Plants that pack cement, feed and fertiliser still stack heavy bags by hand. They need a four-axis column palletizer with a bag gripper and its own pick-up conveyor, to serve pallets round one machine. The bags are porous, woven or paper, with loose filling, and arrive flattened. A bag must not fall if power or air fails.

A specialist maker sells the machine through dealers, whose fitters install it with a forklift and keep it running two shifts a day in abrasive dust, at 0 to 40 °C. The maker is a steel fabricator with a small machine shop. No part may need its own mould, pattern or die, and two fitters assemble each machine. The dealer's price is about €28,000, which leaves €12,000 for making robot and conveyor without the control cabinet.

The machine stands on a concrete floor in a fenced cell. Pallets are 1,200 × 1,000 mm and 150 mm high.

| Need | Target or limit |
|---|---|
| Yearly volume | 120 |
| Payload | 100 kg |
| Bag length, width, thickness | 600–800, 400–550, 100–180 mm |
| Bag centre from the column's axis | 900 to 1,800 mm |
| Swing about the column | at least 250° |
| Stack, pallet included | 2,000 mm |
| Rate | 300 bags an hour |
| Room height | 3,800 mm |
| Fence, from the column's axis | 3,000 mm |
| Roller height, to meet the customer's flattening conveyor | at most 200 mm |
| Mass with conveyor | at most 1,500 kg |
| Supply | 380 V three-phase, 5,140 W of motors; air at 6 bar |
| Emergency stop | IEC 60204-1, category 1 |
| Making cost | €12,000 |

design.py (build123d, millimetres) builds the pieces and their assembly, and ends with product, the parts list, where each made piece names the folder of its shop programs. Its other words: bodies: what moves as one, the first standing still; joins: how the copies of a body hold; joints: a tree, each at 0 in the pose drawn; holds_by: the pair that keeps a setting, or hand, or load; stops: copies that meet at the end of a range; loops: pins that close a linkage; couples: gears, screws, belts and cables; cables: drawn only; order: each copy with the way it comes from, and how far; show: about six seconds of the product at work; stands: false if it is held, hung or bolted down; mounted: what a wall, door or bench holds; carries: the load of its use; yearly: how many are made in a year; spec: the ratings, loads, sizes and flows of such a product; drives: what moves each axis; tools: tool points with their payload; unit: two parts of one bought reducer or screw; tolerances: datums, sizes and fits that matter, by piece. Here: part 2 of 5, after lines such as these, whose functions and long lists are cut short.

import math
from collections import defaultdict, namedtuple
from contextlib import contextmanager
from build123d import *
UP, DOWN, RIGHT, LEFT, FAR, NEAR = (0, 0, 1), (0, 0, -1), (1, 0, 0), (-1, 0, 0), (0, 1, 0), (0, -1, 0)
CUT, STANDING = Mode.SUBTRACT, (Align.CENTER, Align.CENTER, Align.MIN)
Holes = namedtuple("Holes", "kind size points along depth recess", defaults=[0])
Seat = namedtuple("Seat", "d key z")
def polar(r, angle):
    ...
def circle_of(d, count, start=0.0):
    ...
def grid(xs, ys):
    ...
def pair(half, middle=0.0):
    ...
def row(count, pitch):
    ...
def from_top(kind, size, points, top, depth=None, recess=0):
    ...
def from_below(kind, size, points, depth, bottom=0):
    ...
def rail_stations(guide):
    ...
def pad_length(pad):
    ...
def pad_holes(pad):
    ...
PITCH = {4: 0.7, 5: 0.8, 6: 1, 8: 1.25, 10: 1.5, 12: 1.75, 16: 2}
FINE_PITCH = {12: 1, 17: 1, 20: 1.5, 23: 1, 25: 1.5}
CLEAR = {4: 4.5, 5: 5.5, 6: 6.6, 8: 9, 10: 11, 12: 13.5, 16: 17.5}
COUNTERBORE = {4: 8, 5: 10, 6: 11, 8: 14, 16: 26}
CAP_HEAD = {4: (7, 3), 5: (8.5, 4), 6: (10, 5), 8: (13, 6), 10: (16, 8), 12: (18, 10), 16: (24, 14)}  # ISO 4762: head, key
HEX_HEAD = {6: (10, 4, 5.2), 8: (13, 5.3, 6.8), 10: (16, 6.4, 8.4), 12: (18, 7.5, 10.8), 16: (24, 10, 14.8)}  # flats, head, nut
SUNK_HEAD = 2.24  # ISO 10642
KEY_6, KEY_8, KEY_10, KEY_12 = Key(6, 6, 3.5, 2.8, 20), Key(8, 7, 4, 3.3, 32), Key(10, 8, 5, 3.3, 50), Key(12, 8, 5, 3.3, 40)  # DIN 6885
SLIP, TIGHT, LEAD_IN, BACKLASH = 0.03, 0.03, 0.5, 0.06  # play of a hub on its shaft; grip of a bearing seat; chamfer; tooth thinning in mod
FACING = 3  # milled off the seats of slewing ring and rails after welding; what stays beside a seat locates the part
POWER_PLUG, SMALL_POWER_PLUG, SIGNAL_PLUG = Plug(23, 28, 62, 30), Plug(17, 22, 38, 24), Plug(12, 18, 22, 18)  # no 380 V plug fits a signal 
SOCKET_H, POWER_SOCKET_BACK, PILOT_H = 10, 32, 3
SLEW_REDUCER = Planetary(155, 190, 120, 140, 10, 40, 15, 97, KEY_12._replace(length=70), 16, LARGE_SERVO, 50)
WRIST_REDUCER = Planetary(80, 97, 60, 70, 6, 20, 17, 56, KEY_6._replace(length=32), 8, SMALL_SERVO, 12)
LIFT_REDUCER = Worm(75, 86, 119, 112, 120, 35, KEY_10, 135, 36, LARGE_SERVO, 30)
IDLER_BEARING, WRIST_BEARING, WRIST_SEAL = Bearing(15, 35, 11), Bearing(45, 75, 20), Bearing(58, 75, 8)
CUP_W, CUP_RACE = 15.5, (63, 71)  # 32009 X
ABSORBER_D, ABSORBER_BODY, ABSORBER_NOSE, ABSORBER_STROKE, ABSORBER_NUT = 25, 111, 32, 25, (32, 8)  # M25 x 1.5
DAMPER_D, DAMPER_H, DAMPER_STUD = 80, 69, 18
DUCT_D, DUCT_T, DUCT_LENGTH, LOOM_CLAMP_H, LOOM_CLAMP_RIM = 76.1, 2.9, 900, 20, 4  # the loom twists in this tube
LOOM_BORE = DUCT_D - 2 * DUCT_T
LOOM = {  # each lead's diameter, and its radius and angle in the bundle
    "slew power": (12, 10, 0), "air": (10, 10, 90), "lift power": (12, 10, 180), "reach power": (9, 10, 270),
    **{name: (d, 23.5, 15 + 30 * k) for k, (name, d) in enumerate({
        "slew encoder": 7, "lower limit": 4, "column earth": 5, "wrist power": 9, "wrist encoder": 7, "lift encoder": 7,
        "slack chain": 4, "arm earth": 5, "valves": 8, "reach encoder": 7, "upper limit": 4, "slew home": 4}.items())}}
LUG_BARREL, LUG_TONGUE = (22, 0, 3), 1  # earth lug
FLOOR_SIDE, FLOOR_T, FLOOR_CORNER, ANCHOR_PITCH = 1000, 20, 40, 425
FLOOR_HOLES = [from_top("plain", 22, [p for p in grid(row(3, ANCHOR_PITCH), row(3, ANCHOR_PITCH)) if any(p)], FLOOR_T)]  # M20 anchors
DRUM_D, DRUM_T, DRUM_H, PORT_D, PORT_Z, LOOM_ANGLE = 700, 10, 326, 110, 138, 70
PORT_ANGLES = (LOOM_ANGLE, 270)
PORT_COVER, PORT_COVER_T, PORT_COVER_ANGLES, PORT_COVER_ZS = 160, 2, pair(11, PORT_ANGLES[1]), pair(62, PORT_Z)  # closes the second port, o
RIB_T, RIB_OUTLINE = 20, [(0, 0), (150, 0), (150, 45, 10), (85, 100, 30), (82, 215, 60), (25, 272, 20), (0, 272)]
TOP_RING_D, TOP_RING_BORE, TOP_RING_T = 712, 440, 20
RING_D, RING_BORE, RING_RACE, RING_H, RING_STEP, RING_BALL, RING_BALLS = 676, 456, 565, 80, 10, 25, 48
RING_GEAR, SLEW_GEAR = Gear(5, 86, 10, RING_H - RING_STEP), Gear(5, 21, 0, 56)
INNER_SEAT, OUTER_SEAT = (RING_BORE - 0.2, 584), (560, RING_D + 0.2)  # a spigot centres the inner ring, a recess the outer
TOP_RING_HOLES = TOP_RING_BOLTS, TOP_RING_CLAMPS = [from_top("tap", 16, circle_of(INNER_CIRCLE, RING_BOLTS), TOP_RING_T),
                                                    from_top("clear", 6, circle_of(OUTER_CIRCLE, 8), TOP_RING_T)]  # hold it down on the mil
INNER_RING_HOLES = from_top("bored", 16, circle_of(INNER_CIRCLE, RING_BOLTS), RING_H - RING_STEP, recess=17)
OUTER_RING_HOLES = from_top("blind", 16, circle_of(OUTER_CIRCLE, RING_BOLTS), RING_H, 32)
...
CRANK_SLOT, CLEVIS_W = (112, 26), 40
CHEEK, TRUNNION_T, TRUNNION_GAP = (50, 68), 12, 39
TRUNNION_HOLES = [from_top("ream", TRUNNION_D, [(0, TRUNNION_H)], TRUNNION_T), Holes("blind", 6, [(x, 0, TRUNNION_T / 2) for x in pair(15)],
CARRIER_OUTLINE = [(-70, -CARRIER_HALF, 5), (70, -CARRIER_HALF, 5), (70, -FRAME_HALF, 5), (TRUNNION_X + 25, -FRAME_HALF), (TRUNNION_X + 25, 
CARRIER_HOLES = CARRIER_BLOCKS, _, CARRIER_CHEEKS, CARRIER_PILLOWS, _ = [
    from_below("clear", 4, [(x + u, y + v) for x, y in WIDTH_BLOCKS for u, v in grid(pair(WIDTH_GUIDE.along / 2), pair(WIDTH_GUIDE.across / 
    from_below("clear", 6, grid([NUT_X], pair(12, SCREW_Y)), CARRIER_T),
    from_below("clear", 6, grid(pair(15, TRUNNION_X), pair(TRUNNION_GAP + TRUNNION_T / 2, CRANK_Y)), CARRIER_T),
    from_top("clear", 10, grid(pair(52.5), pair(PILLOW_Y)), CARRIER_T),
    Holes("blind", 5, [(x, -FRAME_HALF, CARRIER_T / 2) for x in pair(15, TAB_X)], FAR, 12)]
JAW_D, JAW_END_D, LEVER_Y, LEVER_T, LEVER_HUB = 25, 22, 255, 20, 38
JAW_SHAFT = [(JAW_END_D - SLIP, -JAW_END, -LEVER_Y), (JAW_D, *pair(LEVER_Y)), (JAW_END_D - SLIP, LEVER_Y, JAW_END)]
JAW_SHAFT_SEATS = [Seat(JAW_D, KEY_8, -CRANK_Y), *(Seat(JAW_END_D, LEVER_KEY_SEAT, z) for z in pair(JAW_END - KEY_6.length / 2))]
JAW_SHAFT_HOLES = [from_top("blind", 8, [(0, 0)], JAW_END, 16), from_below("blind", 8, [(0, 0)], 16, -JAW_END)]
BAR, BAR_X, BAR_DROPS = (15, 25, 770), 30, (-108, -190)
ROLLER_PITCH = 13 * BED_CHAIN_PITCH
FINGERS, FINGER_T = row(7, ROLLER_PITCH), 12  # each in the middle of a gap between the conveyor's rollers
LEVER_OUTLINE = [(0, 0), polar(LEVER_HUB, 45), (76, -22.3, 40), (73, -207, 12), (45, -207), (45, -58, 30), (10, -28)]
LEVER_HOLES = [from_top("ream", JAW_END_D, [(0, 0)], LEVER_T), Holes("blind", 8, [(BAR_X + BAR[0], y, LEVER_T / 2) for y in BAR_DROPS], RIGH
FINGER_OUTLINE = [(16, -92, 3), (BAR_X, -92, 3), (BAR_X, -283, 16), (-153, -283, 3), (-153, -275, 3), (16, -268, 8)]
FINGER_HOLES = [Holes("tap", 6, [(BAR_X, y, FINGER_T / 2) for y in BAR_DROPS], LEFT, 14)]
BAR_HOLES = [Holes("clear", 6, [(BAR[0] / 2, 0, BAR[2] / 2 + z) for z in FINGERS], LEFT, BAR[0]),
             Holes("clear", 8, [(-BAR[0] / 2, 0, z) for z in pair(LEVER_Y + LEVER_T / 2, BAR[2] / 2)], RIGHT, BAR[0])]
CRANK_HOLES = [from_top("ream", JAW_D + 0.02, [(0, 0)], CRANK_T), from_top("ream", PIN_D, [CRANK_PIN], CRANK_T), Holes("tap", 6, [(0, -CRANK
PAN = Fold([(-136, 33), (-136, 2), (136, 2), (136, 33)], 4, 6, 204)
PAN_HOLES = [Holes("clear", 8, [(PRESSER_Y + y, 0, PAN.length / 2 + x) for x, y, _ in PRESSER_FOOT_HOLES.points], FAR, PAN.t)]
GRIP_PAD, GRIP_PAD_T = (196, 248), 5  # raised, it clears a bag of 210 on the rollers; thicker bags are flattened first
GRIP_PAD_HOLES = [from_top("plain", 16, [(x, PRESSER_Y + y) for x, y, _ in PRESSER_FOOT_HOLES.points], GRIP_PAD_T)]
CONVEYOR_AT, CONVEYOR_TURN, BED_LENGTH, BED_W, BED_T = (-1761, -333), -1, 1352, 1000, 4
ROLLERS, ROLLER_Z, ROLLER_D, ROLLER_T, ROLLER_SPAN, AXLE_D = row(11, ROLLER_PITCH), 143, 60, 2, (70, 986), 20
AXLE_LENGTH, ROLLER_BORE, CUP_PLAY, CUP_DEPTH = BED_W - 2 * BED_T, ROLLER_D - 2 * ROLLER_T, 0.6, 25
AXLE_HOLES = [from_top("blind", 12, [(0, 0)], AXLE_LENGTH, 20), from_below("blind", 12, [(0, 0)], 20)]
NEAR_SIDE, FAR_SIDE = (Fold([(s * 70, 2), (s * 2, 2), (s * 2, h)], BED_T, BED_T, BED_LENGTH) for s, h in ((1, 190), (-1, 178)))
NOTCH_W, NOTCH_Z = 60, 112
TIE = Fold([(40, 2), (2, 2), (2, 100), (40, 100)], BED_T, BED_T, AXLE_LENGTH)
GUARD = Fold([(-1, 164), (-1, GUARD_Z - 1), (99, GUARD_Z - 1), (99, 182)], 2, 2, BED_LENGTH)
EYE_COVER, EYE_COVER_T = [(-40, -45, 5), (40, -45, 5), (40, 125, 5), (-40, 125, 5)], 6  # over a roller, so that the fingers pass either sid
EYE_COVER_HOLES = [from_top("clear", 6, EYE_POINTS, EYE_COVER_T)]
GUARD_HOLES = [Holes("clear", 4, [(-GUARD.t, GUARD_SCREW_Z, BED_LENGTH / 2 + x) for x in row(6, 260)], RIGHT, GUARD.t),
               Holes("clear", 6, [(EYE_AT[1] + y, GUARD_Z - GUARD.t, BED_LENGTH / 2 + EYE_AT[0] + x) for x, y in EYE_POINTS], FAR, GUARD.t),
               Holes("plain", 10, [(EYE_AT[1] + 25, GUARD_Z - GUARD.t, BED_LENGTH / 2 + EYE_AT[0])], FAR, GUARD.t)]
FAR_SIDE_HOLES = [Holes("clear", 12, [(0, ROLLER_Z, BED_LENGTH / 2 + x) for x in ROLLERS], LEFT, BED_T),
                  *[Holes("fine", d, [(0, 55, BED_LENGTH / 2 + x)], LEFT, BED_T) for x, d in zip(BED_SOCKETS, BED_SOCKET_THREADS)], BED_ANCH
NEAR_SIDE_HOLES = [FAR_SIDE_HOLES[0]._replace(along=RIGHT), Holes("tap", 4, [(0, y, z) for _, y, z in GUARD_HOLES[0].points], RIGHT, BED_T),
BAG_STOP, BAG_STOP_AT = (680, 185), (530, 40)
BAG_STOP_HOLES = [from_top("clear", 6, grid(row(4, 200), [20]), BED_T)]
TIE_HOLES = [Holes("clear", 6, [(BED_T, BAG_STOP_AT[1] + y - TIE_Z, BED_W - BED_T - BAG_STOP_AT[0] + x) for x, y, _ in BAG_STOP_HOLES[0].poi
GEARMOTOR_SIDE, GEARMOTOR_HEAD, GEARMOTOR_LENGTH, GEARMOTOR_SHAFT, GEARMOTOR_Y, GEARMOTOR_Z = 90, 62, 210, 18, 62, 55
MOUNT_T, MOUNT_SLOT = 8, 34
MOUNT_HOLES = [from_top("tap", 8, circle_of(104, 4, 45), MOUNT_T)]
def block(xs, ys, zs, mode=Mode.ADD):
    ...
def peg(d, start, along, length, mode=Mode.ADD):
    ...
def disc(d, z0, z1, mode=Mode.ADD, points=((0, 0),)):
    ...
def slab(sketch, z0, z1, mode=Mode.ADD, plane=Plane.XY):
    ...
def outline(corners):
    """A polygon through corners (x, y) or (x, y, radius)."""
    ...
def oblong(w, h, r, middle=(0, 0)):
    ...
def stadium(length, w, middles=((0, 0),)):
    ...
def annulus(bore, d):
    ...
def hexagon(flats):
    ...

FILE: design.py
def fold(sheet):
    """A sheet with square bends, along z from 0."""
    path = [Vector(p) for p in sheet.path]
    ways = [(b - a).normalized() for a, b in zip(path, path[1:])]
    lefts = [Vector(-w.Y, w.X) * sheet.t / 2 for w in ways]
    faces = []
    for side in (1, -1):
        corners = [tuple(path[0] + lefts[0] * side)[:2]]
        for k in range(1, len(ways)):
            inside = ways[k - 1].cross(ways[k]).Z * side > 0
            corners.append((*tuple(path[k] + (lefts[k - 1] + lefts[k]) * side)[:2], sheet.r if inside else sheet.r + sheet.t))
        faces += [*corners, tuple(path[-1] + lefts[-1] * side)[:2]][::side]
    slab(outline(faces), 0, sheet.length)


def spin(section, mode=Mode.ADD):
    """Revolves a section of (diameter, z) about z."""
    revolve(Plane.XZ * outline([(d / 2, z) for d, z in section]), Axis.Z, mode=mode)


def stepped(steps, bore=False):
    """The (diameter, z) line of steps (diameter, from, to), with a lead-in at each end and on each shoulder that faces an end."""
    out, line = -1 if bore else 1, []
    for k, (d, z0, z1) in enumerate(steps):
        eased = d - 2 * out * LEAD_IN
        line += [(eased, z0), (d, z0 + LEAD_IN)] if all(out * (eased - s[0]) > 0.1 for s in steps[:k]) else [(d, z0)]
        line += [(d, z1 - LEAD_IN), (eased, z1)] if all(out * (eased - s[0]) > 0.1 for s in steps[k + 1:]) else [(d, z1)]
    return line


def turn(steps, bore=None):
    spin(stepped(steps) + (stepped(bore, True) if bore else [(0, steps[0][1]), (0, steps[-1][2])])[::-1])


def plain_bore(d, steps):
    return [(d, steps[0][1], steps[-1][2])]


def hole_d(holes):
    return CLEAR[holes.size] if holes.kind in ("clear", "sunk", "bored") else holes.size


def thread_pitch(holes):
    return (FINE_PITCH if holes.kind == "fine" else PITCH)[holes.size]


def tap_drill(holes):
    return round(holes.size - thread_pitch(holes) + 0.01, 1)


def drilled_depth(holes):
    return holes.depth + 3 * thread_pitch(holes)


def drill(*sets):
    for holes in sets:
        with Locations(*[Plane(p, z_dir=holes.along) for p in holes.points]):
            Cylinder(hole_d(holes) / 2, holes.depth, align=STANDING, mode=CUT)
            if holes.kind == "sunk":
                Cone(SUNK_HEAD * holes.size / 2, 0, SUNK_HEAD * holes.size / 2, align=STANDING, mode=CUT)
            if holes.kind == "bored":
                Cylinder(COUNTERBORE[holes.size] / 2, holes.recess, align=STANDING, mode=CUT)
            if holes.kind == "blind":
                Cylinder(tap_drill(holes) / 2, drilled_depth(holes), align=STANDING, mode=CUT)
                with Locations((0, 0, drilled_depth(holes))):
                    Cone(tap_drill(holes) / 2, 0, 0.3 * tap_drill(holes), align=STANDING, mode=CUT)


def seat_floor(seat):
    return Plane((seat.d / 2 - seat.key.shaft_depth, 0, seat.z), x_dir=UP, z_dir=RIGHT)


def keyseat(*seats, mode=CUT):
    """Key seats on a shaft's +x side; added, they are the keys that a bought shaft comes with."""
    for seat in seats:
        slab(stadium(seat.key.length, seat.key.w), 0, seat.key.h, mode, seat_floor(seat))


def keyway(d, key, z0, z1):
    block((0, d / 2 + key.hub_depth), pair(key.w / 2), (z0, z1), CUT)


def involute_teeth(gear, addendum=1.0, dedendum=1.25, backlash=BACKLASH, root_fillet=0.38):
    """The outline of a 20 degree spur gear with a tooth on +x."""
    pitch_r = gear.module * gear.teeth / 2
    base_r, root_r, tip_r = pitch_r * math.cos(math.radians(20)), pitch_r - dedendum * gear.module, pitch_r + addendum * gear.module
    unrolled = lambda r: math.degrees(math.tan(math.acos(base_r / r)) - math.acos(base_r / r))
    blend = [(root_r + up * root_fillet * gear.module, math.degrees(out * root_fillet * gear.module / root_r)) for up, out in ((1.3, 0), (0.37, 0.35), (0, 1))]
    start_r = max(base_r, blend[0][0])
    radii = [start_r + (tip_r - start_r) * (k / 5) ** 1.5 for k in range(6)]
    flank = [(r, math.degrees((math.pi / 2 - backlash) / gear.teeth) + unrolled(pitch_r) - unrolled(r)) for r in radii]
    edges, step, foot = [], 360 / gear.teeth, flank[0][1]
    for middle in (k * step for k in range(gear.teeth)):
        for side in (-1, 1):
            edges.append(Edge.make_spline([Vector(polar(r, middle + side * a)) for r, a in flank]))
            edges.append(Edge.make_three_point_arc(*(polar(r, middle + side * (foot + a)) for r, a in blend)))
            if start_r > blend[0][0]:
                edges.append(Edge.make_line(polar(blend[0][0], middle + side * foot), polar(start_r, middle + side * foot)))
        edges.append(Edge.make_three_point_arc(*(polar(tip_r, middle + s * flank[-1][1]) for s in (-1, 0, 1))))
        edges.append(Edge.make_three_point_arc(*(polar(root_r, middle + a) for a in (foot + blend[-1][1], step / 2, step - foot - blend[-1][1]))))
    return Face(Wire(edges))


def gear_d(gear):
    return gear.module * (gear.teeth + 2)


def sprocket_teeth(pitch, roller, teeth):
    r = pitch / 2 / math.sin(math.pi / teeth)
    with BuildSketch() as sketch:
        Circle(r + 0.4 * roller)
        with PolarLocations(r, teeth):
            Circle(roller / 2, mode=CUT)
            Polygon((0, -roller / 2), (roller / 2, -0.72 * roller), (roller / 2, 0.72 * roller), (0, roller / 2), align=None, mode=CUT)
    return sketch.sketch


def plate(sketch, t, holes=()):
    with BuildPart() as part:
        extrude(sketch, t, dir=UP)
        drill(*holes)
    return part.part


def bar(size, holes=()):
    with BuildPart() as part:
        Box(*size, align=STANDING)
        drill(*holes)
    return part.part


def folded(sheet, holes=()):
    with BuildPart() as part:
        fold(sheet)
        drill(*holes)
    return part.part


def shaft(steps, seats=(), holes=(), bore=None):
    with BuildPart() as part:
        turn(steps, bore)
        keyseat(*seats)
        drill(*holes)
    return part.part


def spur_gear(gear, blank, bore, key, holes=()):
    with BuildPart() as part:
        slab(involute_teeth(gear), gear.z0, gear.z1)
        for hub in (step for step in blank if step[0] < gear_d(gear)):
            spin([(0, hub[1]), *(p for p in stepped(blank) if p[0] <= hub[0]), (0, hub[2])])
        spin([(0, blank[0][1]), *stepped(plain_bore(bore, blank), True), (0, blank[-1][2])], CUT)
        keyway(bore, key, blank[0][1], blank[-1][2])
        drill(*holes)
    return part.part


# ================================================================ made pieces: pedestal
def make_floor_plate():
    return plate(oblong(FLOOR_SIDE, FLOOR_SIDE, FLOOR_CORNER), FLOOR_T, FLOOR_HOLES)


def make_drum():
    """The ports are cut round in the flat, so their edges point at the axis once the drum is rolled."""
    with BuildPart() as part:
        disc(DRUM_D, 0, DRUM_H)
        disc(DRUM_D - 2 * DRUM_T, 0, DRUM_H, CUT)
        for angle in PORT_ANGLES:
            for r in pair(3 * DRUM_T, DRUM_D / 2):
                with BuildSketch(Plane((*polar(r, angle), PORT_Z), x_dir=UP, z_dir=(*polar(1, angle), 0))):
                    with BuildLine():
                        Spline([(u, r * math.tan(2 * v / (DRUM_D - DRUM_T))) for u, v in circle_of(PORT_D, 24)], periodic=True)
                    make_face()
            loft(mode=CUT)
        drill(*port_cover_holes("tap", DRUM_D / 2, DRUM_T))
    return part.part


def make_rib():
    return plate(outline(RIB_OUTLINE), RIB_T)


def make_top_ring(faced=True):
    with BuildPart() as part:
        slab(annulus(TOP_RING_BORE, TOP_RING_D), 0, TOP_RING_T)
        if faced:
            slab(annulus(*INNER_SEAT), TOP_RING_T - FACING, TOP_RING_T, CUT)
        drill(*TOP_RING_HOLES)
    return part.part


def make_stop_post():
    return plate(outline([(0, 0), (STOP_POST[0], 0), STOP_POST, (0, STOP_POST[1], 20)]), STOP_POST_T, STOP_POST_HOLES)


def make_stop_shelf():
    with BuildPart() as part:
        disc(DRUM_D - 2 * DRUM_T - 2 * WELD_GAP, 0, SHELF_T)
        block(SHELF, pair(DRUM_D / 2), (0, SHELF_T), Mode.INTERSECT)
        block((STOP_POST_X, DRUM_D), pair(STOP_POST_T / 2), (0, SHELF_T), CUT)
        disc(LOOM_BORE, 0, SHELF_T, CUT)
        drill(*SHELF_HOLES)
    return part.part


def make_home_post():
    return bar(HOME_POST)


def make_connector_box():
    with BuildPart() as part:
        fold(PANEL)
        slab(oblong(*PANEL_WINDOW, 4, (0, PORT_Z)), PANEL_RADIUS - PANEL_T, PANEL_RADIUS, CUT, Plane.YZ)
        drill(*PANEL_HOLES)
    return part.part


def make_connector_box_lid():
    half = PANEL_HALF - PANEL_T / 2
    with BuildPart() as part:
        slab(outline([(0, -half), (PANEL_FRONT, -half, 9), (PANEL_FRONT, half, 9), (0, half)]), 0, PANEL_T)
        disc(DRUM_D, 0, PANEL_T, CUT)
    return part.part


def port_cover_holes(kind, r, t):
    """Radial holes from that radius inward, right through a wall t thick."""
    return [Holes(kind, 6, [(*polar(r, angle), z) for z in PORT_COVER_ZS], (*polar(-1, angle), 0), t + 1) for angle in PORT_COVER_ANGLES]


def port_sheet(d):
    """A sheet over the drum's second port, bent round that diameter."""
    with BuildPart() as part:
        slab(annulus(d, d + 2 * PORT_COVER_T), 0, DRUM_H)
        slab(oblong(PORT_COVER, PORT_COVER, 12, (0, PORT_Z)), 0, DRUM_D, Mode.INTERSECT, Plane.XZ)
        drill(*port_cover_holes("clear", d / 2 + PORT_COVER_T, PORT_COVER_T))
    return part.part


def make_port_seal():
    return port_sheet(DRUM_D)


def make_port_cover():
    return port_sheet(DRUM_D + 2 * PORT_COVER_T)


# ================================================================ made pieces: column and head
SLEW_PINION = [(gear_d(SLEW_GEAR), SLEW_GEAR.z0, SLEW_GEAR.z1), (70, SLEW_GEAR.z1, SLEW_REDUCER.shaft_length - SLEW_REDUCER.neck + 1)]


def make_slew_pinion():
    return spur_gear(SLEW_GEAR, SLEW_PINION, SLEW_REDUCER.shaft, SLEW_REDUCER.key)


def make_foot_flange(faced=True):
    with BuildPart() as part:
        disc(FLANGE_D, 0, FLANGE_T)
        disc(LOOM_BORE, 0, FLANGE_T, CUT)
        disc(DRIVE_WELL, 0, FLANGE_T, CUT, [SLEW_AT])
        disc(DRIVE_WELL_LOBE, 0, FLANGE_T, CUT, SLEW_BOLT_POINTS)
        with PolarLocations(FLANGE_D / 2, 1, FLANGE_NOTCH_ANGLE):
            Box(2 * FLANGE_NOTCH[0], FLANGE_NOTCH[1], FLANGE_T, align=STANDING, mode=CUT)
        if faced:
            slab(annulus(*OUTER_SEAT), 0, FACING, CUT)
        drill(*FLANGE_HOLES)
    return part.part


def make_slew_dog():
    nose = -DOG[0] / 2
    with BuildPart() as part:
        Box(*DOG, align=STANDING)
        for s in (-1, 1):
            x, y = polar(2 * DOG[0], s * DOG_ANGLE)
            slab(outline([(nose, s * DOG_TIP / 2), (nose + x, s * DOG_TIP / 2 + y), (nose, s * DOG_TIP / 2 + y)]), 0, DOG_WEDGE, CUT)
    return part.part


def make_switch_post():
    return bar(SWITCH_POST, SWITCH_POST_HOLES)


def make_slew_drive_plate():
    with BuildPart() as part:
        slab(outline(DRIVE_PLATE), 0, DRIVE_PLATE_T)
        disc(SLEW_REDUCER.pilot, 0, DRIVE_PLATE_T, CUT, [SLEW_AT])
        drill(*DRIVE_PLATE_HOLES)
    return part.part


def make_near_shell():
    with BuildPart() as part:
        fold(NEAR_SHELL)
        peg(OUTLET_D, (OUTLET_X, -COLUMN_HALF, OUTLET_Z - FOOT_Z), FAR, COLUMN_T, CUT)
        drill(*NEAR_SHELL_HOLES)
    return part.part


def make_far_shell():
    with BuildPart() as part:
        fold(FAR_SHELL)
        for z in HATCH_ZS:
            slab(oblong(*HATCH, 25, (HATCH_X, z - FOOT_Z)), -COLUMN_HALF, -COLUMN_INSIDE, CUT, Plane.XZ)
        peg(PROP_D, (-COLUMN_HALF, PROP_Y, PROP_Z - FOOT_Z), RIGHT, 2 * COLUMN_HALF, CUT)
        drill(*FAR_SHELL_HOLES)
    return part.part


def make_hatch_cover():
    return plate(oblong(HATCH[0] + 2 * HATCH_LAP, HATCH[1] + 2 * HATCH_LAP, 15), HATCH_T, HATCH_HOLES)


def make_rail_pad(pad=LIFT_PAD):
    """The rail is pushed against the shoulder that the milled seat leaves on +y."""
    with BuildPart() as part:
        Box(pad_length(pad), pad.w, pad.t, align=STANDING)
        block(pair(pad_length(pad) / 2), (-pad.w / 2, pad.guide.w / 2), (pad.t - FACING, pad.t), CUT)
        drill(*pad_holes(pad))
    return part.part


def make_guide_bar():
    return bar(GUIDE_BAR)


def make_corner_brace():
    return bar(BRACE)


def make_cable_duct():
    return make_ring(LOOM_BORE, DUCT_D, DUCT_LENGTH)


def make_lifting_lug():
    with BuildPart() as part:
        slab(outline(LUG_OUTLINE), 0, LUG_T)
        disc(LUG_EYE_D, 0, LUG_T, CUT, [LUG_EYE])
    return part.part


def weight_outline(margin=0, middle=0):
    y, corners = WEIGHT_W / 2 + margin, []
    for s, x in ((1, WEIGHT_XS[1] + margin), (-1, margin - WEIGHT_XS[0])):
        half = [(x - WEIGHT_CORNER, -y), (x, WEIGHT_CORNER - y), (x, y - WEIGHT_CORNER), (x - WEIGHT_CORNER, y)]
        corners += [(middle + s * u, s * v, 10) for u, v in half]
    return outline(corners)


def make_column_cap():
    with BuildPart() as part:
        slab(oblong(CAP_SIDE, CAP_SIDE, 20), 0, CAP_T)
        slab(weight_outline(3, WEIGHT_X), 0, CAP_T, CUT)  # the counterweight goes in here
        slab(oblong(SHOE[0] + 10, 2 * SHOE_Y + SHOE[1] + 6, 5, (WEIGHT_X, 0)), 0, CAP_T, CUT)
        disc(CAP_OUTLET_D, 0, CAP_T, CUT, [CAP_OUTLET])
        drill(*CAP_HOLES)
    return part.part


def make_head_plate():
    return plate(outline(HEAD_OUTLINE), HEAD_T, HEAD_HOLES)


def make_head_upright():
    x, bottom, top = UPRIGHT_W / 2, -LIFT_REDUCER.half, UPRIGHT_H - LIFT_REDUCER.half
    with BuildPart() as part:
        slab(outline([(-x, bottom), (x, bottom), (x, top, 25), (-x, top, 25)]), 0, UPRIGHT_T)
        disc(UPRIGHT_EYE_D, 0, UPRIGHT_T, CUT)
        drill(*UPRIGHT_HOLES)
    return part.part


def make_head_gusset():
    return plate(outline(GUSSET_OUTLINE), GUSSET_T)


def make_head_shaft():
    return shaft(HEAD_SHAFT, HEAD_SHAFT_SEATS, HEAD_SHAFT_HOLES)


def make_weight_plate(holes=WEIGHT_HOLES):
    with BuildPart() as part:
        slab(weight_outline(), 0, WEIGHT_T)
        slab(stadium(2 * WEIGHT_NOTCH, WEIGHT_NOTCH, [(WEIGHT_NOTCH / 2 - WEIGHT_X, 0)]), 0, WEIGHT_T, CUT)  # passes the cable duct
        drill(*holes)
    return part.part


def make_weight_end_plate():
    return make_weight_plate(WEIGHT_END_HOLES)


def make_guide_shoe():
    half = GUIDE_BAR[0] / 2 + SHOE_PLAY
    with BuildPart() as part:
        slab(oblong(*SHOE[:2], 4), 0, SHOE[2])
        block(pair(half), (SHOE_FLOOR, SHOE[1]), (0, SHOE[2]), CUT)
        drill(*SHOE_HOLES)
    return part.part


def make_chain_hanger():
    return folded(HANGER, HANGER_HOLES)


# ================================================================ made pieces: saddle and arm
def make_saddle(faced=True):
    with BuildPart() as part:
        slab(oblong(SADDLE_SIDE, SADDLE_SIDE, 8), 0, SADDLE_T)
        slab(oblong(SADDLE_NOTCH[0], 2 * SADDLE_NOTCH[1], 12, (0, SADDLE_SIDE / 2)), 0, SADDLE_T, CUT)
        if faced:
            for s in (-1, 1):
                block((s * BLOCK_SEAT_EDGE, s * SADDLE_SIDE), pair(SADDLE_SIDE), (0, BLOCK_SEAT), CUT)
        drill(*SADDLE_HOLES)
    return part.part


def make_stop_bar():
    return bar(STOP_BAR, STOP_BAR_HOLES)


def make_saddle_ear():
    return plate(outline([(0, 0), (EAR[0], 0, 5), (*EAR, 12), (0, EAR[1], 12)]), EAR_T, EAR_HOLES)


def make_anchor_bridge():
    return bar(BRIDGE, BRIDGE_HOLES)


def make_root_plate():
    return plate(oblong(*ROOT, 10), ROOT_T, ROOT_HOLES)


def make_arm_tube():
    with BuildPart() as part:
        with BuildSketch(Plane.YZ):
            RectangleRounded(TUBE_W, TUBE_H, TUBE_R)
            RectangleRounded(TUBE_W - 2 * TUBE_T, TUBE_H - 2 * TUBE_T, TUBE_R - TUBE_T, mode=CUT)
        extrude(amount=TUBE_LENGTH)
        drill(*TUBE_HOLES)
    return part.part


def make_arm_pad():
    return make_rail_pad(REACH_PAD)


def make_tip_plate():
    return plate(oblong(2 * ARM_HALF, TUBE_H, TUBE_R), TIP_T)


def make_root_deck(holes=ROOT_DECK_HOLES):
    with BuildPart() as part:
        slab(outline([(0, -DECK_W / 2, 8), (0, DECK_W / 2, 8), (-ROOT_DECK, DECK_W / 2), (-ROOT_DECK, -DECK_W / 2)]), 0, DECK_T)
        disc(FISHTAIL_D, 0, DECK_T, CUT, [(-ROOT_DECK, 0)])
        drill(*holes)
    return part.part


def make_root_sole():
    return make_root_deck(())


def make_tip_deck():
    return plate(oblong(TIP_DECK, DECK_W, 8, (TIP_DECK / 2, 0)), DECK_T)


def make_idler_cheek():
    with BuildPart() as part:
        with BuildSketch():
            Circle(CHEEK_W / 2)
            Rectangle(CHEEK_W, BELT_Z - TUBE_TOP, align=(Align.CENTER, Align.MAX))
        extrude(amount=CHEEK_T)
        drill(*CHEEK_HOLES)
    return part.part


def make_stop_lug():
    return plate(oblong(DECK_W, STOP_H, 3), STOP_T, STOP_HOLES)


def make_jack_lug():
    x, h = JACK[0] / 2, JACK[1]
    return plate(outline([(-x, 0), (x, 0), (x, h, 8), (-x, h, 8)]), JACK_T, JACK_HOLES)


def make_cable_tray():
    return folded(TRAY, TRAY_HOLES)


def make_reducer_seat():
    with BuildPart() as part:
        slab(oblong(*SEAT, 6, (SEAT_MIDDLE, 0)), 0, SEAT_T)
        slab(stadium(SEAT_SLOT, hole_d(SEAT_SLOTS), [p[:2] for p in SEAT_SLOTS.points]), 0, SEAT_T, CUT)
        drill(*SEAT_HOLES)
    return part.part


def make_pulley_shaft():
    return shaft(PULLEY_SHAFT, PULLEY_SHAFT_SEATS, PULLEY_SHAFT_HOLES)


def make_idler():
    return shaft(IDLER, bore=IDLER_BORE)

def make_idler_axle():
    return shaft(IDLER_AXLE, holes=IDLER_AXLE_HOLES)


# ================================================================ made pieces: carriage and wrist
WRIST_WHEEL = [(WRIST_SEAL.bore, 0, WHEEL_GEAR.z0), (gear_d(WHEEL_GEAR), WHEEL_GEAR.z0, WHEEL_GEAR.z1)]
WRIST_PINION = [(gear_d(WRIST_GEAR), WRIST_GEAR.z0, WRIST_GEAR.z1), (36, WRIST_GEAR.z1, 40)]
WHEEL_HOLES = [from_top("plain", d, points, WHEEL_GEAR.z1, WHEEL_GEAR.z1 - WHEEL_GEAR.z0)
               for d, points in ((16, [WRIST_SENSOR_AT]), (DRIVER_D, TOOL_POINTS))]  # the first is the home mark


def make_carriage_plate():
    with BuildPart() as part:
        slab(outline(CARRIAGE_OUTLINE), 0, CARRIAGE_T)
        disc(CARRIAGE_BORE, 0, CARRIAGE_T, CUT)
        drill(*CARRIAGE_HOLES)
    return part.part


def make_clamp_base():
    return plate(oblong(*CLAMP[:2], 2), CLAMP_BASE_T, CLAMP_BASE_HOLES)


def make_belt_clamp():
    with BuildPart() as groove:
        Box(*CLAMP_GROOVE[:2], 2 * CLAMP_GROOVE[2])
        fillet(groove.edges(), CLAMP_GROOVE_R)
    with BuildPart() as part:
        Box(*CLAMP, align=STANDING)
        Box(CLAMP[0], *CLAMP_CHANNEL, align=STANDING, mode=CUT)
        with Locations(*grid(CLAMP_TEETH, [0])):
            add(groove.part, mode=CUT)
        drill(*CLAMP_HOLES)
    return part.part


def make_motor_pillar():
    return bar(PILLAR, PILLAR_HOLES)


def make_motor_plate():
    with BuildPart() as part:
        slab(outline(MOTOR_PLATE_OUTLINE), 0, MOTOR_PLATE_T)
        disc(WRIST_REDUCER.pilot, 0, MOTOR_PLATE_T, CUT, [(PINION_X, 0)])
        drill(*MOTOR_PLATE_HOLES)
    return part.part


def make_chain_post():
    return folded(POST, POST_HOLES)


def make_post_rib():
    return plate(outline(POST_RIB), POST.t)


def make_wrist_housing():
    return shaft(HOUSING, holes=HOUSING_HOLES, bore=HOUSING_BORE)


def make_wrist_shaft():
    return shaft(WRIST_SHAFT, WRIST_SHAFT_SEATS, bore=plain_bore(WRIST_BORE, WRIST_SHAFT))


def make_wrist_wheel():
    return spur_gear(WHEEL_GEAR, WRIST_WHEEL, WHEEL_BORE, KEY_12, WHEEL_HOLES)


def make_wrist_pinion():
    return spur_gear(WRIST_GEAR, WRIST_PINION, WRIST_REDUCER.shaft, WRIST_REDUCER.key)


def make_tool_flange():
    with BuildPart() as part:
        turn(TOOL_FLANGE, plain_bore(TOOL_BORE, TOOL_FLANGE))
        keyway(TOOL_BORE, KEY_12, 0, HUB_H)
        drill(*TOOL_FLANGE_HOLES)
    return part.part


# ================================================================ made pieces: gripper
def make_top_plate():
    with BuildPart() as part:
        slab(oblong(*TOP_PLATE, 8), 0, TOP_PLATE_T)
        disc(TOOL_PILOT, 0, TOP_PLATE_T, CUT)
        drill(*TOP_PLATE_HOLES)
    return part.part


def beam_rim():
    """The outline of a 40 x 80 profile with six slots of size 8."""
    corners = []
    for quarter in range(4):
        out, half, cells = (BEAM_H / 2, BEAM_W / 2, [0]) if quarter % 2 else (BEAM_W / 2, BEAM_H / 2, BEAM_CELLS)
        side = [(out - deep, cell + s * wide, 0.5) for cell in cells for s in (-1, 1) for wide, deep in SLOT[::-s]] + [(out, half, 4)]
        c, s = (round(v) for v in polar(1, 90 * quarter))
        corners += [(x * c - y * s, x * s + y * c, r) for x, y, r in side]
    return corners


def beam_hollows():
    waist = [(17, -7, 1), (17, 7, 1), (11.5, 7, 1), (5, 13, 1)]
    corners = [[(sx * x, sy * y, 1) for x, y in ((12.5, 32.5), (17.5, 32.5), (17.5, 37.5), (12.5, 37.5))] for sx, sy in grid((-1, 1), (-1, 1))]
    half = [(x, -y, r) for x, y, r in waist[:1:-1]] + waist
    return [half + [(-x, -y, r) for x, y, r in half], *corners]


def make_gripper_beam():
    with BuildPart() as part:
        with BuildSketch():
            add(outline(beam_rim()))
            for hollow in beam_hollows():
                add(outline(hollow), mode=CUT)
            with Locations(*grid([0], BEAM_CELLS)):
                Circle(BEAM_CORE / 2, mode=CUT)
        extrude(amount=BEAM_LENGTH / 2, both=True)
        drill(*BEAM_HOLES)
    return part.part


def make_end_plate():
    return plate(oblong(2 * FRAME_HALF, BEAM_H, 4), END_PLATE_T, END_PLATE_HOLES)


def make_jaw_carrier():
    with BuildPart() as part:
        slab(outline(CARRIER_OUTLINE), 0, CARRIER_T)
        slab(oblong(*CRANK_SLOT, 5, (0, CRANK_Y)), 0, CARRIER_T, CUT)
        drill(*CARRIER_HOLES)
    return part.part


def make_lock_tab():
    with BuildPart() as part:
        slab(oblong(*TAB, 4, (0, TAB[1] / 2)), 0, TAB_T)
        slab(oblong(LOCK_SQUARE + 0.5, LOCK_SQUARE + 0.5, 0.5, (0, LOCK_Z - TAB_Z)), 0, TAB_T, CUT)
        drill(*TAB_HOLES)
    return part.part


def make_nut_block():
    return bar(NUT_BLOCK, NUT_BLOCK_HOLES)


def make_trunnion_cheek():
    x, h = CHEEK[0] / 2, CHEEK[1]
    return plate(outline([(-x, 0), (x, 0), (x, h, 18), (-x, h, 18)]), TRUNNION_T, TRUNNION_HOLES)


def make_jaw_shaft():
    return shaft(JAW_SHAFT, JAW_SHAFT_SEATS, JAW_SHAFT_HOLES)


def make_jaw_crank():
    with BuildPart() as part:
        with BuildSketch():
            Circle(CRANK_HUB)
            with Locations(Rot(0, 0, 90 - JAW_SWING / 2)):
                Polygon((0, -18), (CRANK_R, -CRANK_EYE), (CRANK_R, CRANK_EYE), (0, 18), align=None)
            with Locations(CRANK_PIN):
                Circle(CRANK_EYE)
        extrude(amount=CRANK_T)
        drill(*CRANK_HOLES)
        keyway(JAW_D, KEY_8, 0, CRANK_T)
    return part.part


def make_jaw_lever():
    with BuildPart() as part:
        with BuildSketch():
            Circle(LEVER_HUB)
            add(outline(LEVER_OUTLINE))
        extrude(amount=LEVER_T)
        drill(*LEVER_HOLES)
        keyway(JAW_END_D, KEY_6, 0, LEVER_T)
    return part.part


def make_finger_bar():
    return bar(BAR, BAR_HOLES)


def make_finger():
    return plate(outline(FINGER_OUTLINE), FINGER_T, FINGER_HOLES)


def make_presser_pan():
    return folded(PAN, PAN_HOLES)


def make_presser_pad():
    return plate(oblong(*GRIP_PAD, 10), GRIP_PAD_T, GRIP_PAD_HOLES)


# ================================================================ made pieces: conveyor
def make_near_side():
    return folded(NEAR_SIDE, NEAR_SIDE_HOLES)


def make_far_side():
    with BuildPart() as part:
        fold(FAR_SIDE)
        with BuildSketch(Plane.YZ):
            with Locations(*[(NOTCH_Z, BED_LENGTH / 2 + x) for x in row(len(ROLLERS) - 1, ROLLER_PITCH)]):
                RectangleRounded(2 * NOTCH_W, NOTCH_W, 8, align=(Align.MIN, Align.CENTER))
        extrude(amount=-BED_T, mode=CUT)
        drill(*FAR_SIDE_HOLES)
    return part.part


def make_bed_tie():
    return folded(TIE, TIE_HOLES)


def make_chain_guard():
    return folded(GUARD, GUARD_HOLES)


def make_bag_stop():
    return plate(oblong(*BAG_STOP, 8, (0, BAG_STOP[1] / 2)), BED_T, BAG_STOP_HOLES)


def make_sensor_cover():
    return plate(outline(EYE_COVER), EYE_COVER_T, EYE_COVER_HOLES)


def make_motor_mount():
    side = 2 * (GEARMOTOR_Z - BED_T)
    with BuildPart() as part:
        with BuildSketch():
            RectangleRounded(side, side, 3)
            with Locations((0, side / 2)):
                SlotCenterToCenter(side, MOUNT_SLOT, rotation=90, mode=CUT)
        extrude(amount=MOUNT_T)
        drill(*MOUNT_HOLES)
    return part.part


def make_roller_tube():
    return make_ring(ROLLER_BORE, ROLLER_D, ROLLER_SPAN[1] - ROLLER_SPAN[0])


def make_roller_axle():
    with BuildPart() as part:
        disc(AXLE_D, 0, AXLE_LENGTH)
        drill(*AXLE_HOLES)
    return part.part


# ================================================================ bought pieces: fasteners
def shank(d, length):
    return [(0, -length), (d - min(1.2, 0.24 * d), -length), (d, min(0.6, 0.12 * d) - length)]


def make_cap_screw(d, length):
    head, key = CAP_HEAD[d]
    with BuildPart() as part:
        spin([*shank(d, length), (d, 0), (head, 0), (head, 0.9 * d), (head - 0.2 * d, d), (0, d)])
        slab(hexagon(key), 0.45 * d, d, CUT)
    return part.part


def hex_head(flats, h):
    slab(hexagon(flats), 0, h)
    spin([(0, 0), (0.96 * flats, 0), (1.17 * flats, 0.06 * flats), (1.17 * flats, h - 0.06 * flats), (0.96 * flats, h), (0, h)], Mode.INTERSECT)


def make_hex_bolt(d, length):
    with BuildPart() as part:
        hex_head(*HEX_HEAD[d][:2])
        spin([*shank(d, length), (d, 0), (0, 0)])
    return part.part


def make_sunk_screw(d, length):
    with BuildPart() as part:
        spin([*shank(d, length), (d, (1 - SUNK_HEAD) * d / 2), (SUNK_HEAD * d, 0), (0, 0)])
        slab(hexagon(d / 2 + 1), -0.44 * d, 0, CUT)
    return part.part


def make_button_screw(d, length):
    with BuildPart() as part:
        spin([*shank(d, length), (d, 0), (1.75 * d, 0), (1.75 * d, 0.08 * d), (1.45 * d, 0.35 * d), (0.7 * d, 0.55 * d), (0, 0.55 * d)])
        slab(hexagon(d / 2 + 1), 0.2 * d, d, CUT)
    return part.part


def make_set_screw(d, length):
    with BuildPart() as part:
        spin([*shank(d, length), (d, 0), (0, 0)])
        slab(hexagon(d / 2), -d / 2, 0, CUT)
    return part.part


def make_nut(d, flats=None, h=None):
    with BuildPart() as part:
        hex_head(flats or HEX_HEAD[d][0], h or HEX_HEAD[d][2])
        disc(d, 0, h or HEX_HEAD[d][2], CUT)
    return part.part


def make_ring(bore, d, h):
    with BuildPart() as part:
        disc(d, 0, h)
        disc(bore, 0, h, CUT)
    return part.part


def make_pin(d, z0, z1):
    return shaft([(d, z0, z1)])


def make_key(key):
    return plate(stadium(key.length, key.w), key.h)


def make_square_ended_key(key):
    return bar((key.length, key.w, key.h))


def make_locknut():
    bore, d, h = LOCKNUT
    with BuildPart() as part:
        spin([(bore, 0), (d, 0), (d, h - 2), (d - 8, h), (bore, h)])
        with PolarLocations(d / 2, 4):
            Box(5, 6, h, align=STANDING, mode=CUT)
    return part.part


def make_slot_nut(d):
    """Its shoulders bear on the slot's lips at z = 0."""
    with BuildPart() as part:
        slab(outline([(s * y, z) for s in (1, -1) for y, z in [(3.9, 3), (3.9, 0), (9, 0), (9, -2), (5, -6)][::s]]), -10, 10, plane=Plane.YZ)
        disc(d, -6, 3, CUT)
    return part.part


def make_t_bolt():
    """Its head bears on the slot's lips at z = 0."""
    with BuildPart() as part:
        slab(outline([(s * y, z) for s in (1, -1) for y, z in [(9, 0), (9, -2), (5, -6)][::s]]), -10, 10, plane=Plane.YZ)
        Box(LOCK_SQUARE, LOCK_SQUARE, 8, align=STANDING)
        disc(8, 8, 24)
    return part.part


def make_earth_lug():
    with BuildPart() as part:
        disc(12, 0, LUG_TONGUE)
        block((0, 12), pair(2.5), (0, LUG_TONGUE))
        peg(5.6, LUG_BARREL, LEFT, 12)
        disc(6.4, 0, LUG_TONGUE, CUT)
    return part.part


def make_clevis_pin():
    with BuildPart() as part:
        spin([*shank(10, CLEVIS_W + 16), (10, -CLEVIS_W), (PIN_D - 0.04, -CLEVIS_W), (PIN_D - 0.04, 0), (18, 0), (18, 8), (16, 9), (0, 9)])
        slab(hexagon(6), 4, 9, CUT)
    return part.part


def make_chain_anchor(length):
    with BuildPart() as part:
        block(pair(10), pair(19), (0, ANCHOR_H))
        fillet(part.edges().filter_by(Axis.Y).group_by(Axis.Z)[-1], 8)
        for y in LIFT_ROWS:
            block(pair(10), pair(7.2, y), (ANCHOR_H - 20, ANCHOR_H), CUT)
        peg(LIFT_PIN, (0, -21, ANCHOR_PIN), FAR, 42)
        spin([*shank(16, length), (16, 0), (0, 0)])
    return part.part


def make_shock_absorber():
    return shaft([(23, 0, 6), (8, 6, ABSORBER_NOSE), (ABSORBER_D, ABSORBER_NOSE, ABSORBER_NOSE + ABSORBER_BODY)])


def make_slew_damper():
    with BuildPart() as part:
        with BuildSketch(Plane.XZ):
            with BuildLine():
                ThreePointArc((0.35 * DAMPER_D, 0), (DAMPER_D / 2, DAMPER_H / 2), (0.35 * DAMPER_D, DAMPER_H))
                Polyline((0.35 * DAMPER_D, DAMPER_H), (0.2 * DAMPER_D, DAMPER_H), (0.2 * DAMPER_D, 12), (0, 12), (0, 0), (0.35 * DAMPER_D, 0))
            make_face()
        revolve(axis=Axis.Z)
        spin([*shank(12, DAMPER_STUD), (12, 0), (0, 0)])
    return part.part


def make_grease_nipple():
    with BuildPart() as part:
        hex_head(7, 3)
        spin([*shank(6, 5.5), (6, 0), (4.5, 3), (4.5, 6), (6.5, 7), (6.5, 8.5), (3.5, 10.5), (0, 10.5)])
    return part.part


def make_access_plug():
    d = FLANGE_ACCESS.size
    with BuildPart() as part:
        spin([(0, 0), (d - 4, 0), (d - 4, -10), (d - 1, -10), (d + 0.3, -8), (d + 0.3, 0), (d + 5, 0), (d + 4, 1.5), (0, 1.5)])
    return part.part


def make_ring_plug():
    d = hole_d(TOP_RING_CLAMPS)
    with BuildPart() as part:
        spin([(0, -8), (d - 1, -8), (d + 0.3, -6), (d + 0.3, 0), (d + 4, 0), (d + 3, 1.5), (0, 1.5)])
    return part.part


def make_loom_clamp():
    with BuildPart() as part:
        spin([(0, -LOOM_CLAMP_H), (LOOM_BORE - 2, -LOOM_CLAMP_H), (LOOM_BORE + 0.4, 2 - LOOM_CLAMP_H), (LOOM_BORE + 0.4, 0),
              (DUCT_D + 2, 0), (DUCT_D + 2, LOOM_CLAMP_RIM), (0, LOOM_CLAMP_RIM)])
        for d, r, angle in LOOM.values():
            disc(d, -LOOM_CLAMP_H, LOOM_CLAMP_RIM, CUT, [polar(r, angle)])
    return part.part


def make_grommet(d, wall):
    with BuildPart() as part:
        spin([(d - 6, -3), (d + 8, -3), (d + 8, 0), (d, 0), (d, wall), (d + 8, wall), (d + 8, wall + 3), (d - 6, wall + 3)])
    return part.part


def make_bore_grommet(d):
    with BuildPart() as part:
        spin([(d - 1.4, -8), (d, -8), (d + 0.3, -6), (d + 0.3, 0), (d + 7, 0), (d + 7, 1.5), (d + 1, 1.5), (d - 1.4, -1)])
    return part.part


# ================================================================ bought pieces: bearings and guides
def raceway():
    with Locations((0, 0, RING_H / 2)):
        Torus(RING_RACE / 2, RING_BALL / 2 + 0.02, mode=CUT)


def make_slewing_inner_ring():
    top = RING_H - RING_STEP
    with BuildPart() as part:
        spin([(0, 0), (RING_RACE - 4, 0), (RING_RACE - 4, 4), (RING_RACE + 16, 8), (RING_RACE + 16, 9.9), (RING_RACE - 4, 8), (RING_RACE - 4, top), (0, top)])
        disc(RING_BORE, 0, RING_GEAR.z0, CUT)
        raceway()
        drill(INNER_RING_HOLES)
        slab(involute_teeth(RING_GEAR, 1.25, 0.7, 0, 0.1), RING_GEAR.z0, RING_GEAR.z1, CUT)
    return part.part


def make_slewing_outer_ring():
    with BuildPart() as part:
        spin([(RING_RACE + 4, RING_STEP), (RING_D - 3, RING_STEP), (RING_D, RING_STEP + 1.5), (RING_D, RING_H), (RING_RACE + 4, RING_H),
              (RING_RACE + 4, RING_H - 4), (RING_RACE - 16, RING_H - 8), (RING_RACE - 16, RING_H - 9.9), (RING_RACE + 4, RING_H - 8)])
        raceway()
        drill(OUTER_RING_HOLES)
        for angle in (45, 117):  # grease nipples
            peg(8, (*polar(RING_D / 2 - 1, angle), RING_H / 2), (*polar(1, angle), 0), 14)
        peg(RING_BALL + 8, (*polar(RING_D / 2, 279), RING_H / 2), (*polar(-1, 279), 0), 1.5, CUT)  # the plug of the balls' filling hole
    return part.part


def make_slewing_balls():
    with BuildPart() as part:
        disc(RING_RACE + 2, -4, 4)
        disc(RING_RACE - 2, -4, 4, CUT)
        with PolarLocations(RING_RACE / 2, RING_BALLS):
            Sphere(RING_BALL / 2)
    return part.part


def race_line(bearing, play):
    """The balls as one ridge on the inner ring."""
    middle, rise, w = (bearing.bore + bearing.d) / 2, (bearing.d - bearing.bore) / 4, bearing.w
    return [(middle - 0.6 * rise + play, 0.15 * w), (middle + rise + play, 0.35 * w), (middle + rise + play, 0.65 * w), (middle - 0.6 * rise + play, 0.85 * w)]


def make_inner_ring(bearing):
    ridge = race_line(bearing, 0)
    with BuildPart() as part:
        spin([(ridge[0][0], 0), *ridge, (ridge[0][0], bearing.w), *stepped([(bearing.bore, 0, bearing.w)], True)[::-1]])
    return part.part


def make_outer_ring(bearing):
    ridge = race_line(bearing, 0.06)
    with BuildPart() as part:
        spin([(ridge[1][0], 0), *ridge, (ridge[1][0], bearing.w), *stepped([(bearing.d, 0, bearing.w)])[::-1]])
    return part.part


def make_taper_cone():
    """The inner ring with its rollers as one cone, small end at z = 0."""
    bore, _, w = WRIST_BEARING
    small, large = (d - 0.02 for d in CUP_RACE)
    with BuildPart() as part:
        spin([(small, 0), (large, CUP_W), (large, w - 2), (small, w), *stepped([(bore, 0, w)], True)[::-1]])
    return part.part


def make_taper_cup():
    with BuildPart() as part:
        spin([(CUP_RACE[0], 0), (CUP_RACE[1], CUP_W), *stepped([(WRIST_BEARING.d, 0, CUP_W)])[::-1]])
    return part.part


def make_shaft_seal():
    bore, d, w = WRIST_SEAL
    with BuildPart() as part:
        spin([(bore + 2, 0), (d, 0), (d, w), (d - 4, w), (d - 4, 2), (bore + 5, 2), (bore + 5, w - 1), (bore, w - 1), (bore, w - 3)])
    return part.part


def make_flange_unit():
    with BuildPart() as part:
        slab(oblong(UNIT_SIDE, UNIT_SIDE, 12), 0, UNIT_HOLES.depth)
        spin([(0, 0), (98, 0), (92, 33), (0, 33)])
        disc(49, 0, 33, CUT)
        disc(72.06, 9.97, 28.03, CUT)
        drill(UNIT_HOLES)
    return part.part


def make_flange_insert():
    with BuildPart() as part:
        turn([(48, 2, UNIT_H)], [(LIFT_REDUCER.bore, 2, UNIT_H)])
        spin([(47, 10), (72, 10), (72, 28), (47, 28)])
        drill(UNIT_SET)
    return part.part


def make_pillow_block():
    with BuildPart() as part:
        block(pair(PILLOW_LENGTH / 2), (PILLOW_H - PILLOW_HOLES.depth, PILLOW_H), pair(PILLOW_W / 2))
        fillet(part.edges().filter_by(Axis.Y), 8)
        disc(68, -12, 12)
        block(pair(34), (0, PILLOW_H), pair(12))
        disc(39, -PILLOW_W, PILLOW_W, CUT)
        disc(52.06, -7.53, 7.53, CUT)
        drill(PILLOW_HOLES)
    return part.part


def make_pillow_insert():
    with BuildPart() as part:
        turn([(38, -13, 22)], [(JAW_D + 0.02, -13, 22)])
        spin([(37, -7.5), (52, -7.5), (52, 7.5), (37, 7.5)])
        drill(PILLOW_SET)
    return part.part


def rail_section(guide, play=0.0):
    y, h = guide.w / 2 + play, guide.h
    side = [(y, 0), (y, 0.35 * h - play), (y - 0.12 * guide.w, 0.48 * h), (y - 0.12 * guide.w, 0.6 * h), (y, 0.73 * h), (y, h - 1), (y - 1, h + play)]
    return outline(side + [(-u, v) for u, v in side[::-1]])


def rail_holes(guide):
    return from_top("bored", guide.screw, grid(rail_stations(guide), [0]), guide.h, recess=guide.recess)


def block_holes(guide):
    return from_top("tap", guide.block_screw, grid(pair(guide.along / 2), pair(guide.across / 2)), guide.height, guide.block_depth)


def make_rail(guide):
    with BuildPart() as part:
        slab(rail_section(guide), *pair(guide.length / 2), plane=Plane.YZ)
        drill(rail_holes(guide))
    return part.part


def make_rail_block(guide):
    with BuildPart() as part:
        block(pair(guide.block_l / 2), pair(1.05 * guide.w), (0.25 * guide.h, guide.height - 1))  # end caps with wipers
        block(pair(0.36 * guide.block_l), pair(guide.block_w / 2), (guide.height - 18, guide.height))
        slab(rail_section(guide, 0.03), *pair(guide.block_l), CUT, Plane.YZ)
        drill(block_holes(guide))
    return part.part


# ================================================================ bought pieces: servos and reducers, their insides
def servo_holes(servo):
    return from_top("clear", servo.screw, circle_of(servo.circle, 4, 45), servo.flange)


def servo_sockets(servo):
    """Power, then encoder: the plug, and its socket's foot on the -y side."""
    return [(servo.power, (0, -servo.side / 2, servo.length - POWER_SOCKET_BACK)), (SIGNAL_PLUG, (0, -servo.side / 2, servo.length + servo.cover / 2))]


def servo_section(servo):
    notch = servo.side - 2 * (polar(servo.circle / 2, 45)[0] - servo.screw - 1)
    with BuildSketch() as sketch:
        Rectangle(servo.side, servo.side)
        with GridLocations(servo.side, servo.side, 2, 2):
            RectangleRounded(notch, notch, servo.screw, mode=CUT)
    return sketch.sketch


def rotor_steps(servo):
    """Shaft, magnet pack, and encoder disc."""
    d, n = servo.shaft, servo.length
    return [(d, -servo.shaft_length, 0), (d + 3, 0, 0.18 * n), (0.5 * servo.side, 0.18 * n, 0.7 * n), (d, 0.7 * n, n + 6), (0.45 * servo.side, n + 6, n + 8)]


def make_servo_stator(servo):
    plug, foot = servo_sockets(servo)[0]
    n = servo.length
    with BuildPart() as part:
        slab(oblong(servo.side, servo.side, 6), 0, servo.flange)
        slab(servo_section(servo), servo.flange, n)
        turn([(servo.pilot - SLIP, -PILOT_H, 1)])
        peg(plug.thread, foot, NEAR, SOCKET_H)
        disc(servo.shaft + 3.06, -PILOT_H, n / 2, CUT)
        disc(servo.shaft + 0.06, n / 2, n, CUT)
        disc(0.5 * servo.side + 1.5, 0.18 * n - 0.1, 0.7 * n + 0.1, CUT)
        disc(0.65 * servo.side + 2, 0.8 * n - 0.2, 0.84 * n + 0.2, CUT)  # brake
        for x, y in grid(pair(0.22 * servo.side), pair(servo.side / 2)):  # flutes along the case
            disc(3, servo.flange, n, CUT, [(x, y), (y, x)])
        drill(servo_holes(servo))
    return part.part


def make_servo_rotor(servo):
    with BuildPart() as part:
        turn(rotor_steps(servo))
        keyseat(Seat(servo.shaft, servo.key, -servo.shaft_length / 2 - 2), mode=Mode.ADD)
        disc(0.65 * servo.side, 0.8 * servo.length, 0.84 * servo.length)
    return part.part

def make_servo_encoder(servo):
    plug, foot = servo_sockets(servo)[1]
    with BuildPart() as part:
        slab(servo_section(servo), servo.length, servo.length + servo.cover)
        chamfer(part.edges().group_by(Axis.Z)[-1], 2)
        disc(0.7 * servo.side, servo.length, servo.length + servo.cover - 3, CUT)
        peg(plug.thread, foot, NEAR, SOCKET_H)
    return part.part


def make_plug(plug):
    """An angled, keyed plug; its cable leaves toward +x."""
    with BuildPart() as part:
        spin([(0, 0), (plug.d, 0), (plug.d, plug.height - 4), (plug.d - 8, plug.height), (0, plug.height)])
        peg(0.7 * plug.d, (0, 0, plug.height - 0.4 * plug.d), RIGHT, plug.nose)
        disc(plug.thread, 0, SOCKET_H + 0.5, CUT)
    return part.part


def adapter_holes(servo, top, x=0):
    return from_top("tap", servo.screw, [(x + u, v) for u, v in circle_of(servo.circle, 4, 45)], top, 2 * servo.screw + 2)


def adapter(servo, top, x=0):
    """The square flange that takes a servo, with the room for the input sleeve."""
    holes = adapter_holes(servo, top, x)
    slab(oblong(servo.side, servo.side, 6, (x, 0)), top - holes.depth, top)
    disc(servo.pilot, top - PILOT_H - 1, top, CUT, [(x, 0)])
    disc(servo.shaft + 12.06, top - servo.shaft_length - 5.1, top, CUT, [(x, 0)])
    drill(holes)


def input_sleeve(servo, top):
    turn([(servo.shaft + 12, top - servo.shaft_length - 5, top - PILOT_H - 1)])
    disc(servo.shaft, top - servo.shaft_length, top, CUT)
    keyway(servo.shaft, servo.key, top - servo.shaft_length, top)


def output_holes(unit):
    return from_below("blind", unit.screw, circle_of(unit.circle, 4, 45), 2 * unit.screw)


def output_end(unit):
    return from_below("blind", unit.end_screw, [(0, 0)], 2 * unit.end_screw, -unit.shaft_length)


def make_planetary_case(unit):
    with BuildPart() as part:
        turn([(unit.pilot - SLIP, -PILOT_H, 0), (unit.d - 1, 0, unit.length - 5)])
        adapter(unit.servo, unit.length)
        disc(unit.shaft + 8.06, -PILOT_H, unit.length / 2, CUT)
        disc(0.65 * unit.d + 1, 0.25 * unit.length - 0.05, 0.5 * unit.length + 0.05, CUT)
        disc(15, 0, unit.length, CUT)
        drill(output_holes(unit))
    return part.part


def make_planetary_output(unit):
    with BuildPart() as part:
        turn([(unit.shaft - 0.01, -unit.shaft_length, -unit.neck), (unit.shaft + 8, -unit.neck, 0.25 * unit.length), (0.65 * unit.d, 0.25 * unit.length, 0.5 * unit.length)])
        disc(15, 0.3 * unit.length, unit.length, CUT)
        keyseat(Seat(unit.shaft, unit.key, -(unit.shaft_length + unit.neck) / 2), mode=Mode.ADD)
        drill(output_end(unit))
    return part.part


def make_planetary_sun(unit):
    with BuildPart() as part:
        disc(14, 0.3 * unit.length + 0.1, unit.length - unit.servo.shaft_length - 1)
        input_sleeve(unit.servo, unit.length)
    return part.part


def make_worm_case(unit, feet):
    """Output along y, worm along z."""
    h, w, side = unit.half, unit.width / 2, Plane.XZ
    with BuildPart() as part:
        slab(oblong(h + unit.back, 2 * h, 8, ((unit.back - h) / 2, 0)), -w, w, plane=side)
        for face in (w - 6, -w):  # recessed sides with diagonal webs
            with BuildSketch(side.offset(face)):
                add(oblong(h + unit.back - 14, 2 * h - 14, 6, ((unit.back - h) / 2, 0)))
                for angle in (45, 135):
                    Rectangle(4 * h, 6, rotation=angle, mode=CUT)
            extrude(amount=6, mode=CUT)
        for y in row(5, w / 3):  # cooling ribs
            block((unit.back - 6, unit.back), pair(w / 10, y), pair(h - 16), CUT)
        peg(1.5 * h, (0, -w, 0), FAR, unit.width)
        for face in (w - 2, -w):
            peg(unit.bore + 28, (0, face, 0), FAR, 2, CUT)
        drill(*[Holes("plain", 7, [(x, s * w, z) for x, z in circle_of(1.25 * h, 8, 22.5)], (0, -s, 0), 8) for s in (-1, 1)])
        disc(0.75 * unit.servo.side, h - 10, unit.flange_z - 5, points=[(unit.centres, 0)])
        adapter(unit.servo, unit.flange_z, unit.centres)
        disc(1.4 * unit.worm_d, -h, 2 - h, CUT, [(unit.centres, 0)])  # the cap over the worm's end bearing
        disc(unit.worm_d + 2, *pair(0.5 * h + 0.1), CUT, [(unit.centres, 0)])
        disc(0.7 * unit.worm_d + 0.06, -0.8 * h - 1, h, CUT, [(unit.centres, 0)])
        peg(unit.bore + 15.06, (0, -w, 0), FAR, unit.width, CUT)
        peg(2 * unit.centres - unit.worm_d + 4, (0, -w / 3 - 0.05, 0), FAR, unit.width / 3 + 0.1, CUT)
        for point in feet.points:  # a pocket over each foot hole, open to the side
            over = Plane(point, x_dir=(0, point[1], 0), z_dir=-Vector(feet.along))
            slab(oblong(4 * feet.size, 3.2 * feet.size, 3, (0.9 * feet.size, 0)), 0, 4 * feet.size, CUT, over)
            if feet.along == LEFT:  # the holes of the opposite face lie in line, and let a key through
                peg(hole_d(feet), point, RIGHT, h + unit.back, CUT)
        drill(feet)
    return part.part


def make_worm_wheel(unit):
    hub, rim = unit.hub / 2, unit.width / 6
    steps = [(unit.bore + 15, -hub, -rim), (2 * unit.centres - unit.worm_d - 1, -rim, rim), (unit.bore + 15, rim, hub)]
    with BuildPart() as part:
        turn(steps, plain_bore(unit.bore, steps))
        keyway(unit.bore, unit.key, -hub, hub)
    return part.part


def make_worm(unit):
    with BuildPart() as part:
        disc(0.7 * unit.worm_d, -0.8 * unit.half, unit.flange_z - unit.servo.shaft_length - 1)
        disc(unit.worm_d, *pair(0.5 * unit.half))
        input_sleeve(unit.servo, unit.flange_z)
    return part.part


# ================================================================ bought pieces: chains, belt and lead screw
def make_lift_sprocket():
    teeth = sprocket_teeth(LIFT_CHAIN_PITCH, LIFT_ROLLER, LIFT_TEETH)
    with BuildPart() as part:
        turn([(70, *SPROCKET_HUB)])
        disc(2 * SPROCKET_R - 20, *LIFT_ROWS)
        for z in LIFT_ROWS:
            slab(teeth, *pair(LIFT_TOOTH_W / 2, z))
        spin([(0, SPROCKET_HUB[0]), *stepped([(LIFT_REDUCER.bore, *SPROCKET_HUB)], True), (0, SPROCKET_HUB[1])], CUT)
        keyway(LIFT_REDUCER.bore, KEY_10, *SPROCKET_HUB)
    return part.part


def make_lift_chain_end():
    """The chain's last inner links, about the anchor's pin."""
    h, w = LIFT_LINK
    with BuildPart() as part:
        for y in LIFT_ROWS:
            slab(stadium(LIFT_CHAIN_PITCH + h, h, [(LIFT_CHAIN_PITCH / 2, 0)]), *pair(w / 2, y), plane=Plane.ZX)
        peg(LIFT_PIN, (0, -18, LIFT_CHAIN_PITCH), FAR, 36)
        peg(LIFT_PIN + 0.06, (0, -18, 0), FAR, 36, CUT)
    return part.part
